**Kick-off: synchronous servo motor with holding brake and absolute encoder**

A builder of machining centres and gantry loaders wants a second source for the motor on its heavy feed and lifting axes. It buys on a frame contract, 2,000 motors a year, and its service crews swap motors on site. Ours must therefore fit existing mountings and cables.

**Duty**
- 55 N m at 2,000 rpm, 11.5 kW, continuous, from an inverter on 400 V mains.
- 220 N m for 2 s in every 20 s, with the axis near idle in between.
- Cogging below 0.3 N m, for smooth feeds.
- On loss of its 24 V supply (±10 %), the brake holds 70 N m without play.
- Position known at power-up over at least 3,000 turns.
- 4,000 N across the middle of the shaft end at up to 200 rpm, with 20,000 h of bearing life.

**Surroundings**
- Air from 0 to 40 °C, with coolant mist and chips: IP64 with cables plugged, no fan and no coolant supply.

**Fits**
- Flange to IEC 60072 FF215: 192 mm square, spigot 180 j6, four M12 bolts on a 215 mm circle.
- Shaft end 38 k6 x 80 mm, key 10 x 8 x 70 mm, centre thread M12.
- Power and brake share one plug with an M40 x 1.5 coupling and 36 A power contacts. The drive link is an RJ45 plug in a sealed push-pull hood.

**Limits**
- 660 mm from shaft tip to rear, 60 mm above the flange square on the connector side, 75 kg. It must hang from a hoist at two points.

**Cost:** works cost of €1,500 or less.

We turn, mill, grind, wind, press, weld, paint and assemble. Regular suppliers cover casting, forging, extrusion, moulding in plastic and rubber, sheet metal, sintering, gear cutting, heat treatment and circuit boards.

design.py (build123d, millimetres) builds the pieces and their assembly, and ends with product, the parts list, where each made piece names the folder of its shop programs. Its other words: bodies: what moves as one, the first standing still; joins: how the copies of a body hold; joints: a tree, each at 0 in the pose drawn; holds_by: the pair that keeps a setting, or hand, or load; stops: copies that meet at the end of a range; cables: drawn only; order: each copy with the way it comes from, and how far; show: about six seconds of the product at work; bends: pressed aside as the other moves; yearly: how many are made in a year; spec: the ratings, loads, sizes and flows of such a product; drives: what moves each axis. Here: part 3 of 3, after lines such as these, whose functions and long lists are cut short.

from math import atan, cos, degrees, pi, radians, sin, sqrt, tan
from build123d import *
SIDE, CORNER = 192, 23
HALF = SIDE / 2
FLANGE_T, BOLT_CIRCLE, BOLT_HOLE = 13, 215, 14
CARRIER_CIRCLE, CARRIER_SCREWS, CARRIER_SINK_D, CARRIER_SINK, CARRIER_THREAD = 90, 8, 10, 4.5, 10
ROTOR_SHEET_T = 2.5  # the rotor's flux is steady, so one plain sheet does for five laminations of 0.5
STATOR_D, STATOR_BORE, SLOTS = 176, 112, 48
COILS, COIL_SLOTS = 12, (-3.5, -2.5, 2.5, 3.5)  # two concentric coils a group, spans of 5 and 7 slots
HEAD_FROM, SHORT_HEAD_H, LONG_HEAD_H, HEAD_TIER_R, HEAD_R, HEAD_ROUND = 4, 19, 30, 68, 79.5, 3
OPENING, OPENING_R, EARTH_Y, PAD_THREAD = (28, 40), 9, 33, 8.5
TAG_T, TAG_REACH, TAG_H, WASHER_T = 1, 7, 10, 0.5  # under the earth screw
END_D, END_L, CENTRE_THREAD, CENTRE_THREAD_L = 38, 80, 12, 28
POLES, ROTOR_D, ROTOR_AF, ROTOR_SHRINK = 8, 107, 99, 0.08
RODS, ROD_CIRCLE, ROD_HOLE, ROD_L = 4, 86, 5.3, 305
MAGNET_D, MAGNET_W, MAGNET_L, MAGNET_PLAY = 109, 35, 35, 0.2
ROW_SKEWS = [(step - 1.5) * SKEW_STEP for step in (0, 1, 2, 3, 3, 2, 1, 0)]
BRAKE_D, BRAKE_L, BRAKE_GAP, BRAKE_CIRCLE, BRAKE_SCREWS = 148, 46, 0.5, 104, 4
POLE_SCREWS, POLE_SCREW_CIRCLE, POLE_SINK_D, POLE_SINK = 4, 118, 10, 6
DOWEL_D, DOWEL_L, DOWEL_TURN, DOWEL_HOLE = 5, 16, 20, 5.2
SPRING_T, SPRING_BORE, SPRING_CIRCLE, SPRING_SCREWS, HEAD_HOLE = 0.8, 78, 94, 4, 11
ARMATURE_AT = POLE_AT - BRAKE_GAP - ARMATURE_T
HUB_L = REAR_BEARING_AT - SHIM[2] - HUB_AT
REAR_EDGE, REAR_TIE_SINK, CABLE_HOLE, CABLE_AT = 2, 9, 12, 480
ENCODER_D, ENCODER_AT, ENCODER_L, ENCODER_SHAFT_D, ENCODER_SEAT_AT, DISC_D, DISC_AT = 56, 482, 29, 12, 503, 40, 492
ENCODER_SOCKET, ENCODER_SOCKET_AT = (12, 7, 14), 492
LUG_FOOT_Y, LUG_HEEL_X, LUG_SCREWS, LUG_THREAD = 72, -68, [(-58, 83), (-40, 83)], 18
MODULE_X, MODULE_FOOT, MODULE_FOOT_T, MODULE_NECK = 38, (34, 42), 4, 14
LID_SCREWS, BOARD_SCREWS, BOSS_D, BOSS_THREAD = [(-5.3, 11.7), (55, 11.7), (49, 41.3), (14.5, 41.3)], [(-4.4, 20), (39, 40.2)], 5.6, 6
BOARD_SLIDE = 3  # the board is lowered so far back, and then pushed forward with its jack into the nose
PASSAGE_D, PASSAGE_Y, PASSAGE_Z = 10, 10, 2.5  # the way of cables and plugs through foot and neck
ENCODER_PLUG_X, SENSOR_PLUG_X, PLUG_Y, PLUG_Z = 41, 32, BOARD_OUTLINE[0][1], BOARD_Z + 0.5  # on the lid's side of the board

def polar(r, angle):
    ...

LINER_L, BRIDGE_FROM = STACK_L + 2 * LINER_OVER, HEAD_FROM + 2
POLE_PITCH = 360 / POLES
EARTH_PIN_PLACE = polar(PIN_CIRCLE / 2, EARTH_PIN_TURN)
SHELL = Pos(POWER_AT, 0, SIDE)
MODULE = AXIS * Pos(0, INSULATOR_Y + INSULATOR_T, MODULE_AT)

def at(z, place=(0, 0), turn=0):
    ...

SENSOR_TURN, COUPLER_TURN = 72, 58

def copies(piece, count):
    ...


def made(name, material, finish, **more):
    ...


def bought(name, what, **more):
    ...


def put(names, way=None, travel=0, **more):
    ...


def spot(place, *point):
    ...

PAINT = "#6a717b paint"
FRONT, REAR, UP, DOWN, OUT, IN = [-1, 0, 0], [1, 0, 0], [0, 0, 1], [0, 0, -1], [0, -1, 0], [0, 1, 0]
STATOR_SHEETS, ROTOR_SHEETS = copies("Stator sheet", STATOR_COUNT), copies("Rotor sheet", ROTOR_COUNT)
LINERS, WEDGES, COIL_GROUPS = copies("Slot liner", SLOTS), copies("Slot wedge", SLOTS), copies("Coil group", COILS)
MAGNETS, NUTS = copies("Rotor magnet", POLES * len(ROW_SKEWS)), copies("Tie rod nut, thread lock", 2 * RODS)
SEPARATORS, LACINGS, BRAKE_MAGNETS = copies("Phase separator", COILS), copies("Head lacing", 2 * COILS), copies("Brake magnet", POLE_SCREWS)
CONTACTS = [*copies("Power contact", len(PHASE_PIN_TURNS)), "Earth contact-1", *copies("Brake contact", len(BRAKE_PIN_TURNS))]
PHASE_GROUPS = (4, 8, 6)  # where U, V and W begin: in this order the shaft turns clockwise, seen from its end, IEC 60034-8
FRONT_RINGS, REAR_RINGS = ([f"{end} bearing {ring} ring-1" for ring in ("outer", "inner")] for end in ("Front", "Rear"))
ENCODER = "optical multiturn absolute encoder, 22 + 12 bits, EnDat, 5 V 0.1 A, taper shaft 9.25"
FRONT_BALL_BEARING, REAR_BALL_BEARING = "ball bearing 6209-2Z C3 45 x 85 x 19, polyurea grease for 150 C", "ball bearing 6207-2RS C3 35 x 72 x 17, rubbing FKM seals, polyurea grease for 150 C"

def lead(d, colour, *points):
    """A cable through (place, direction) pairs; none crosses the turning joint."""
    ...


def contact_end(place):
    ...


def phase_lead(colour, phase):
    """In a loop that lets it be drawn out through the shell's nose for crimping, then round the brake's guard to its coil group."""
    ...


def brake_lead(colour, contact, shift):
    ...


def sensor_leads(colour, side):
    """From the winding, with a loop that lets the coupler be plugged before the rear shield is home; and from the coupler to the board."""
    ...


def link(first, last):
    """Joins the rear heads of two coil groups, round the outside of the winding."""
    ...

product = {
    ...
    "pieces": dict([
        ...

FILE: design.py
        made("Power cap", "LDPE", "#f5e616 plastic", flexible=True),
        made("Module case", "aluminium A380", PAINT),
        made("Module lid", "aluminium 5052-H32", PAINT),
        made("Lid gasket", "rubber FKM", "black rubber"),
        made("Module gasket", "rubber FKM", "black rubber"),
        made("Module insulator", "bakelite", "black plastic"),
        made("Sensor board", "FR4", "green plastic"),
        made("Signal cap", "LDPE", "#dfe3ee plastic", flexible=True),
        # Wire, paper and tape are bought, and the maker winds or folds coil groups, separators, bandage and brake coil from them
        bought("Coil group", "enamelled copper wire 1.0, class H, wound to a stator coil group for 400 V 29 A", material="copper", finish="copper", grams=520),
        bought("Phase separator", "aramid paper 0.25, class H, cut and folded", material="paper", finish="#e9dfc0 plastic", grams=0.9),
        bought("Head lacing", "polyester lacing tape 3 x 0.3, class F", material="fabric", finish="white plastic", grams=0.1),
        bought("Rotor magnet", "NdFeB magnet tile N38SH 35 x 35 x 5, coated", material="steel", finish="nickel", grams=37),  # magnetised on the rotor, north and south by turns
        bought("Bandage", "glass-fibre tape in epoxy, wound 0.5 thick", material="glass fibre", finish="#b9a66a plastic", grams=100),
        bought("Temperature sensor", "silicon temperature sensor KTY84-130 in its sleeve", finish="white plastic", grams=1),
        bought("Sensor coupler", "keyed 2-pole wire-to-wire connector, latching, for 150 C, with a foot", material="PPS-GF40", finish="white plastic", grams=1),
        bought("Brake magnet", "NdFeB sector magnet N38SH 142 x 92 x 2.5, axial", material="steel", finish="nickel", grams=38),
        bought("Brake coil", "potted coil 24 V 39 W, 850 turns of 0.65, for an 80 N m holding brake", material="copper", finish="copper", grams=950),
        bought("Encoder body", ENCODER, material="aluminium", finish="aluminium", grams=215),
        bought("Encoder shaft", ENCODER, material="steel", finish="steel", grams=35),
        bought("Front bearing outer ring", FRONT_BALL_BEARING, material="steel", finish="steel", grams=215),
        bought("Front bearing inner ring", FRONT_BALL_BEARING, material="steel", finish="steel", grams=205),
        bought("Rear bearing outer ring", REAR_BALL_BEARING, material="steel", finish="steel", grams=150),
        bought("Rear bearing inner ring", REAR_BALL_BEARING, material="steel", finish="steel", grams=140),
        bought("Wave spring", "bearing preload wave spring 84 x 74 x 1, free height 5, 300 N", material="spring steel", finish="blackened steel", grams=10, flexible=True),
        bought("Circlip", "circlip DIN 471 35 x 1.5", material="spring steel", finish="blackened steel", grams=4, flexible=True),
        bought("Shim", "shim ring DIN 988 35 x 45, 0.1 to 1 thick", material="steel", finish="steel", grams=2.4),
        bought("Shaft seal", "radial shaft seal DIN 3760 A 45 x 62 x 7 FKM", material="rubber FKM", finish="#7a4526 rubber", grams=18),
        bought("Front O-ring", "ORING 171x1.5", material="rubber FKM"),
        bought("Rear O-ring", "ORING 174x1.5", material="rubber FKM"),
        bought("Cover O-ring", "ORING 121x1.5", material="rubber FKM"),
        bought("Carrier O-ring", "ORING 71x1.5", material="rubber FKM"),
        bought("Nose O-ring", "O-ring 22 x 1, stretched on the nose", material="rubber FKM", finish="black rubber", grams=0.1),
        bought("Output key", "parallel key DIN 6885 A 10 x 8 x 70", material="steel", finish="steel", grams=42),
        bought("Hub key", "parallel key DIN 6885 A 10 x 8 x 40", material="steel", finish="steel", grams=24),
        bought("Eyebolt", "eyebolt DIN 580 M8", material="steel", finish="zinc steel", grams=55, threads=[{"male": True, "d": 8, "pitch": 1.25, "from": [0, 0, 0], "to": [0, 0, -13]}]),
        bought("Eye shim", "shim ring 8.4 x 20, 0.1 to 0.7 thick", material="steel", finish="zinc steel", grams=1),
        bought("Rating plate", "self-adhesive anodised rating plate 73 x 25", material="aluminium", finish="black paint", grams=2),
        bought("Hot-surface sign", "self-adhesive aluminium hot-surface sign ISO 7010 W017, for 150 C", material="aluminium", finish="#f5e616 paint", grams=0.7),
        bought("Contact insert", "insert for an M40 power connector, 4 + 2 poles, 630 V 36 A", material="PBT-GF30 V0", finish="black plastic", grams=17),
        bought("Power contact", "crimp pin contact 3.6, 36 A, gold-plated", material="brass", finish="gold", grams=3),
        bought("Earth contact", "crimp pin contact 3.6, leading, 36 A, gold-plated", material="brass", finish="gold", grams=3),
        bought("Brake contact", "crimp pin contact 2, 10 A, gold-plated", material="brass", finish="gold", grams=1),
        bought("Earth tag", "angled ring terminal M4 for the 4 mm2 earth wire", material="copper", finish="tin", grams=2),
        bought("Earth washer", "serrated lock washer DIN 6798 A 4.3", material="spring steel", finish="zinc steel", grams=0.2),
        bought("Brake grommet", "sleeve grommet for a 6 hole", material="silicone", finish="black rubber", grams=0.1),
        bought("Module grommet", "sleeve grommet for a 10 hole", material="silicone", finish="black rubber", grams=0.3),
        bought("Lead edging", "grommet strip, cut to length", material="silicone", finish="black rubber", grams=2),
        bought("Brake dowel", f"ISO2338 {DOWEL_D}x{DOWEL_L}"),
        bought("Tie rod", f"ROD M5x{ROD_L}"),
        bought("Tie rod nut, thread lock", "ISO4032 M5"),
        bought("Front shield screw", "ISO4762 M8x30", finish="zinc steel"),
        bought("Rear shield screw", "ISO4762 M8x55", finish="zinc steel"),
        bought("Brake screw, thread lock", "ISO4762 M8x35"),
        bought("Lug screw", "ISO4762 M8x25", finish="zinc steel"),
        bought("Carrier screw", "ISO4762 M5x12", finish="zinc steel"),
        bought("Cover screw", "ISO4762 M5x20", finish="zinc steel"),
        bought("Pole screw, thread lock", "ISO4762 M5x16", material="stainless steel 316", finish="stainless steel"),  # A4, so that it carries no flux
        bought("Encoder screw, thread lock", "ISO4762 M5x50"),
        bought("Hub screw, thread lock", "ISO7380 M5x8"),
        bought("Armature screw, thread lock", "ISO7380 M5x8"),
        bought("Connector screw", "ISO4762 M4x12", finish="zinc steel"),
        bought("Coupling screw, thread lock", "ISO7380 M4x8"),
        bought("Sleeve screw, thread lock", "ISO4026 M4x4", finish="zinc steel"),
        bought("Earth screw", "ISO7380 M4x8"),
        bought("Module screw", "ISO4762 M3x16", material="stainless steel 304", finish="stainless steel"),  # A2, so that it carries little heat
        bought("Board screw, thread lock", "ISO7045 M2.5x6"),
        bought("Lid screw", "ISO7045 M2.5x8", finish="zinc steel"),
    ]),
    "bodies": {
        "stator": ["Housing-1"],
        "rotor": ["Shaft-1", "Output key-1", "Hub key-1", *ROTOR_SHEETS, *MAGNETS, *copies("End plate", 2), *copies("Tie rod", RODS), *NUTS, "Bandage-1", *copies("Securing ring", 2),
                  FRONT_RINGS[1], REAR_RINGS[1], *copies("Shim", 2), "Circlip-1", "Brake hub-1", "Brake spring-1", *copies("Hub screw, thread lock", SPRING_SCREWS), "Encoder shaft-1", "Encoder screw, thread lock-1"],
        "armature": ["Brake armature-1", *copies("Armature screw, thread lock", SPRING_SCREWS)],
    },
    "joins": [
        # The stator stack is bonded by its varnish; both stacks are shrunk in place against a shoulder; the winding is impregnated
        *[[a, b, "glue"] for a, b in zip(STATOR_SHEETS, STATOR_SHEETS[1:])],
        *[[sheet, "Housing-1", "press"] for sheet in STATOR_SHEETS],
        *[[sheet, "Shaft-1", "press"] for sheet in ROTOR_SHEETS],
        *[[liner, STATOR_SHEETS[0], "glue"] for liner in LINERS],  # the resin binds each to every sheet
        *[[group, pieces[round(k * SLOTS / COILS + slot - 0.5) % SLOTS], "glue"] for k, group in enumerate(COIL_GROUPS) for slot in COIL_SLOTS for pieces in (LINERS, WEDGES)],
        *[[paper, STATOR_SHEETS[-1 if k % 2 == 0 else 0], "glue"] for k, paper in enumerate(SEPARATORS)],
        *[[stitch, COIL_GROUPS[(k + (k + k // COILS) % 2) % COILS], "tie"] for k, stitch in enumerate(LACINGS)],
        ["Temperature sensor-1", "Coil group-3", "glue"],
        *[[tile, ROTOR_SHEETS[int((k // POLES + 0.5) * MAGNET_L / ROTOR_SHEET_T)], "glue"] for k, tile in enumerate(MAGNETS)],  # and to all sheets under it
        *[["Bandage-1", plate, "glue"] for plate in copies("End plate", 2)],
        *[[ring, "Bandage-1", "glue"] for ring in copies("Securing ring", 2)],  # pushed on before the resin sets
        *[[piece, "Shaft-1", "press"] for piece in ("Output key-1", "Hub key-1", "Brake hub-1", FRONT_RINGS[1], REAR_RINGS[1])],
        ["Circlip-1", "Shaft-1", "snap"],
        ["Shaft seal-1", "Seal carrier-1", "press"],
        *[[piece, pole, "glue"] for piece in (*BRAKE_MAGNETS, "Centring ring-1") for pole in ("Brake inner pole-1", "Brake outer pole-1")],
        *[[piece, "Brake outer pole-1", "glue"] for piece in ("Brake coil-1", "Brake guard-1", "Sensor coupler-1")],
        ["Brake dowel-1", "Brake inner pole-1", "press"],
        ["Brake grommet-1", "Brake outer pole-1", "press"], ["Module grommet-1", "Module case-1", "press"], ["Lead edging-1", "Housing-1", "press"],
        ["Socket sleeve-1", "Connector shell-1", "glue"],  # its thread is sealed
        ["Connector gasket-1", "Housing-1", "glue"],  # adhesive-backed, so that it stays put while the leads are crimped
        *[[contact, "Contact insert-1", "press"] for contact in CONTACTS],  # they latch behind clips in the insert
        ["Power cap-1", "Socket sleeve-1", "press"], ["Signal cap-1", "Module case-1", "press"],
        ["Rating plate-1", "Housing-1", "glue"],
        ["Hot-surface sign-1", "Rear shield-1", "glue"],
    ],
    "joints": [
        {"name": "shaft", "type": "hinge", "on": "stator", "moves": "rotor", "at": [0, 0, HALF], "axis": REAR},
        {"name": "brake", "type": "slide", "on": "rotor", "moves": "armature", "at": [ARMATURE_AT, 0, HALF], "axis": REAR, "range": [0, BRAKE_GAP], "holds_by": "load"},
    ],
    "stops": [{"joint": "brake", "at": 0, "between": ["Brake armature-1", "Brake hub-1"]},
              {"joint": "brake", "at": BRAKE_GAP, "between": ["Brake armature-1", "Brake outer pole-1"]}],
    "bends": [["Brake spring-1", screw] for screw in copies("Armature screw, thread lock", SPRING_SCREWS)],
    "drives": [{"joint": "shaft", "by": ["Coil group-1", "Rotor magnet-1"], "rated": 55, "peak": 220, "speed": 2000 * 6, "brake": True}],
    # Rails: the inverter gives 3 x 400 V, 25 A rated and 29 A at stall, on contacts U, V, W to coil groups 4, 8 and 6; links put the four groups
    # of a phase in series and join groups 1, 3 and 5 to the star point. The earth contact earths the housing.
    # Peak torque takes 90 A, for 2 s in 20 at most: that is 29 A rms on the 36 A contacts, and warms the 4 mm2 leads by 7 K.
    # Fuses and overload protection lie in the inverter, which the temperature sensor warns.
    # The drive's brake output gives 24 V 1.6 A on the two small contacts to the brake coil; its stop circuit drops both rails.
    # The drive link, 100BASE-TX, gives 24 V 0.1 A on the RJ45 to the sensor board, which feeds the encoder with 5 V and reads it and the temperature sensor.
    "cables": [
        phase_lead("black", 0), phase_lead("brown", 1), phase_lead("grey", 2),
        *[link((start + 3 * k - 1) % COILS + 1, (start + 3 * k + 2) % COILS + 1) for start in PHASE_GROUPS for k in range(3)], link(1, 3), link(3, 5),
        lead(4, "green", contact_end(EARTH_PIN_PLACE), (spot(SHELL, 3, 14, 41), IN), (spot(SHELL, 1, 29, 26), DOWN), (spot(SHELL, 0, EARTH_Y - TAG_REACH, TAG_H), DOWN)),
        brake_lead("red", 0, -1.1), brake_lead("blue", 1, 1.1),
        lead(4.5, "grey", (spot(at(ENCODER_SOCKET_AT), ENCODER_SOCKET[0] / 2, -ENCODER_D / 2 - 3, 0), IN), (spot(at(ENCODER_SOCKET_AT), ENCODER_D - 8, 4, 0), UP),
             (spot(at(CABLE_AT), MODULE_X + 1.5, ENCODER_D - 8, 0), UP), (spot(MODULE, MODULE_X + 1.2, 0, PASSAGE_Z), UP), (spot(MODULE, ENCODER_PLUG_X - 0.5, PLUG_Y, PLUG_Z), [0.5, 0.2, 1])),
        *sensor_leads("white", 1), *sensor_leads("yellow", -1),
    ],
    "order": [
        # The coils are wound on a former and drawn in through the slot mouths, and the separators are folded round them as they go in
        {"group": "wound stator", "steps": [
            put(STATOR_SHEETS[0]), *[put(sheet, REAR, 5) for sheet in STATOR_SHEETS[1:]], put(LINERS, REAR, LINER_L + 5),
            put(SEPARATORS[::2], REAR, 10), put(SEPARATORS[1::2], FRONT, 10), *[put(group, in_place="wound") for group in COIL_GROUPS],
            put(WEDGES, REAR, LINER_L + LONG_HEAD_H + 5), put(LACINGS, in_place="tied"), put("Temperature sensor-1", UP, 20)]},
        {"group": "brake disc", "steps": [
            put("Brake armature-1"), put("Brake spring-1", FRONT, 10), put(copies("Armature screw, thread lock", SPRING_SCREWS), FRONT, 15),
            put("Brake hub-1", FRONT, HUB_L + 5), put(copies("Hub screw, thread lock", SPRING_SCREWS), REAR, 20)]},
        {"group": "brake body", "steps": [
            put("Brake inner pole-1"), put("Brake dowel-1", REAR, 15), put(BRAKE_MAGNETS, FRONT, BRAKE_L), put("Centring ring-1", FRONT, BRAKE_L), put("Brake outer pole-1", FRONT, BRAKE_L),
            put(copies("Pole screw, thread lock", POLE_SCREWS), REAR, 25), put("Brake grommet-1", UP, 15), put("Brake coil-1", FRONT, BRAKE_L), put("Sensor coupler-1", [0, *polar(1, COUPLER_TURN)], 10)]},
        # The wires from the sensor coupler are threaded through the shield on the bench
        {"group": "rear end", "steps": [
            put("Rear shield-1"), put("Rear O-ring-1", FRONT, 15), put(REAR_RINGS, FRONT, 35), put("@brake body", FRONT, 20), put(copies("Brake screw, thread lock", BRAKE_SCREWS), REAR, 65)]},
        {"group": "rotor core", "steps": [put(ROTOR_SHEETS[0]), *[put(sheet, REAR, 5) for sheet in ROTOR_SHEETS[1:]]]},

        # The rotor is balanced with a half key to ISO 21940-11 G2.5, by putty inside the end plates' rims, before the rear end goes on.
        # The rear bearing is pressed on by its inner ring, and the brake's gap is checked with a feeler gauge before the guard covers it
        {"group": "rotor", "steps": [
            put("Shaft-1"), put("End plate-1", REAR, 430), put("@rotor core", REAR, 410),
            *[put(tile, [0, *polar(1, k * POLE_PITCH + ROW_SKEWS[k // POLES])], 10) for k, tile in enumerate(MAGNETS)],
            put("End plate-2", REAR, 130), put(copies("Tie rod", RODS), REAR, ROD_L + 10), put(NUTS[::2], FRONT, 20), put(NUTS[1::2], REAR, 20),
            put("Bandage-1", in_place="wound"), put("Securing ring-1", FRONT, 160), put("Securing ring-2", REAR, 120),
            put(FRONT_RINGS, FRONT, 140), put("Hub key-1", UP, 20), put("@brake disc", REAR, 100), put("Shim-1", REAR, 30),
            put("@rear end", REAR, 80), put("Shim-2", REAR, 35), put("Circlip-1", REAR, 35), put("Brake guard-1", FRONT, 505)]},
        {"group": "front end", "steps": [put("Front shield-1"), put("Front O-ring-1", REAR, 15), put("Wave spring-1", REAR, 60)]},
        {"group": "carrier", "steps": [put("Seal carrier-1"), put("Shaft seal-1", FRONT, 15), put("Carrier O-ring-1", REAR, 15)]},
        {"group": "cover", "steps": [put("Encoder cover-1"), put("Cover O-ring-1", FRONT, 15)]},
        # The leads are drawn out through the shell's nose and crimped; then their contacts latch into the insert, and it goes in
        {"group": "insert", "steps": [put("Contact insert-1"), put(CONTACTS, IN, 45)]},
        {"group": "module", "steps": [put("Module case-1"), put("Module grommet-1", DOWN, 15), put("Module gasket-1", DOWN, 5), put("Nose O-ring-1", OUT, 10)]},
        put("Housing-1"), put("@wound stator", REAR, 420), put("Lead edging-1", UP, 15), put("@rotor", REAR, 545), put(copies("Rear shield screw", 4), REAR, 70),
        put("@front end", FRONT, 165), put(copies("Front shield screw", 4), FRONT, 100),
        put("@carrier", FRONT, 105), put(copies("Carrier screw", CARRIER_SCREWS), FRONT, 30),
        put(["Encoder body-1", "Encoder shaft-1"], REAR, 40), put("Encoder screw, thread lock-1", REAR, 65), put(copies("Coupling screw, thread lock", 2), REAR, 40),
        put("@cover", REAR, 25), put(copies("Cover screw", 4), REAR, 25),
        put("Earth tag-1", UP, 15), put("Earth washer-1", UP, 15), put("Earth screw-1", UP, 15),
        put("Connector gasket-1", UP, 15), put("Connector shell-1", UP, 20), put(copies("Connector screw", 4), UP, 20),
        put("@insert", OUT, 30), put("Socket sleeve-1", OUT, 35), put("Sleeve screw, thread lock-1", REAR, 10),
        put("Module gasket-2", UP, 15), put("Module insulator-1", UP, 15), put("@module", UP, 15), put(copies("Module screw", 4), UP, 60),
        put("Sensor board-1", path=[[0, BOARD_SLIDE, 0], [25, 0, 0]]), put(copies("Board screw, thread lock", len(BOARD_SCREWS)), REAR, 15),
        put("Lid gasket-1", REAR, 15), put("Module lid-1", REAR, 15), put(copies("Lid screw", len(LID_SCREWS)), REAR, 15),
        put("Lifting lug-1", REAR, 25), put(copies("Lug screw", len(LUG_SCREWS)), REAR, 30), put("Eye shim-1", UP, 15), put("Eyebolt-1", UP, 20),
        put("Output key-1", UP, 15), put("Rating plate-1", OUT, 10), put("Hot-surface sign-1", OUT, 10), put("Power cap-1", OUT, 25), put("Signal cap-1", OUT, 15),
    ],
    "show": [{"move": {"shaft": 720}, "seconds": 2.5}, {"move": {"shaft": 270}, "seconds": 1.5}, {"move": {"shaft": 360}, "seconds": 1}, {"move": {"brake": BRAKE_GAP}, "seconds": 1}],
    "spec": {"grams": 65000, "size": [596, SIDE, None], "volts": 400, "watts": 11500, "ip": 64, "rpm": 2000,
             "ambient": 80,  # the motor is rated for 40; this is the air in the sensor module when the motor is warm
             "mates": [["Front shield-1", f"PCD {BOLT_CIRCLE}"]],
             "loads": [{"on": "Shaft-1", "newtons": 4000, "way": DOWN, "at": [-END_L / 2, 0, HALF]}]},  # the most that the shaft end bears, at low speed
}
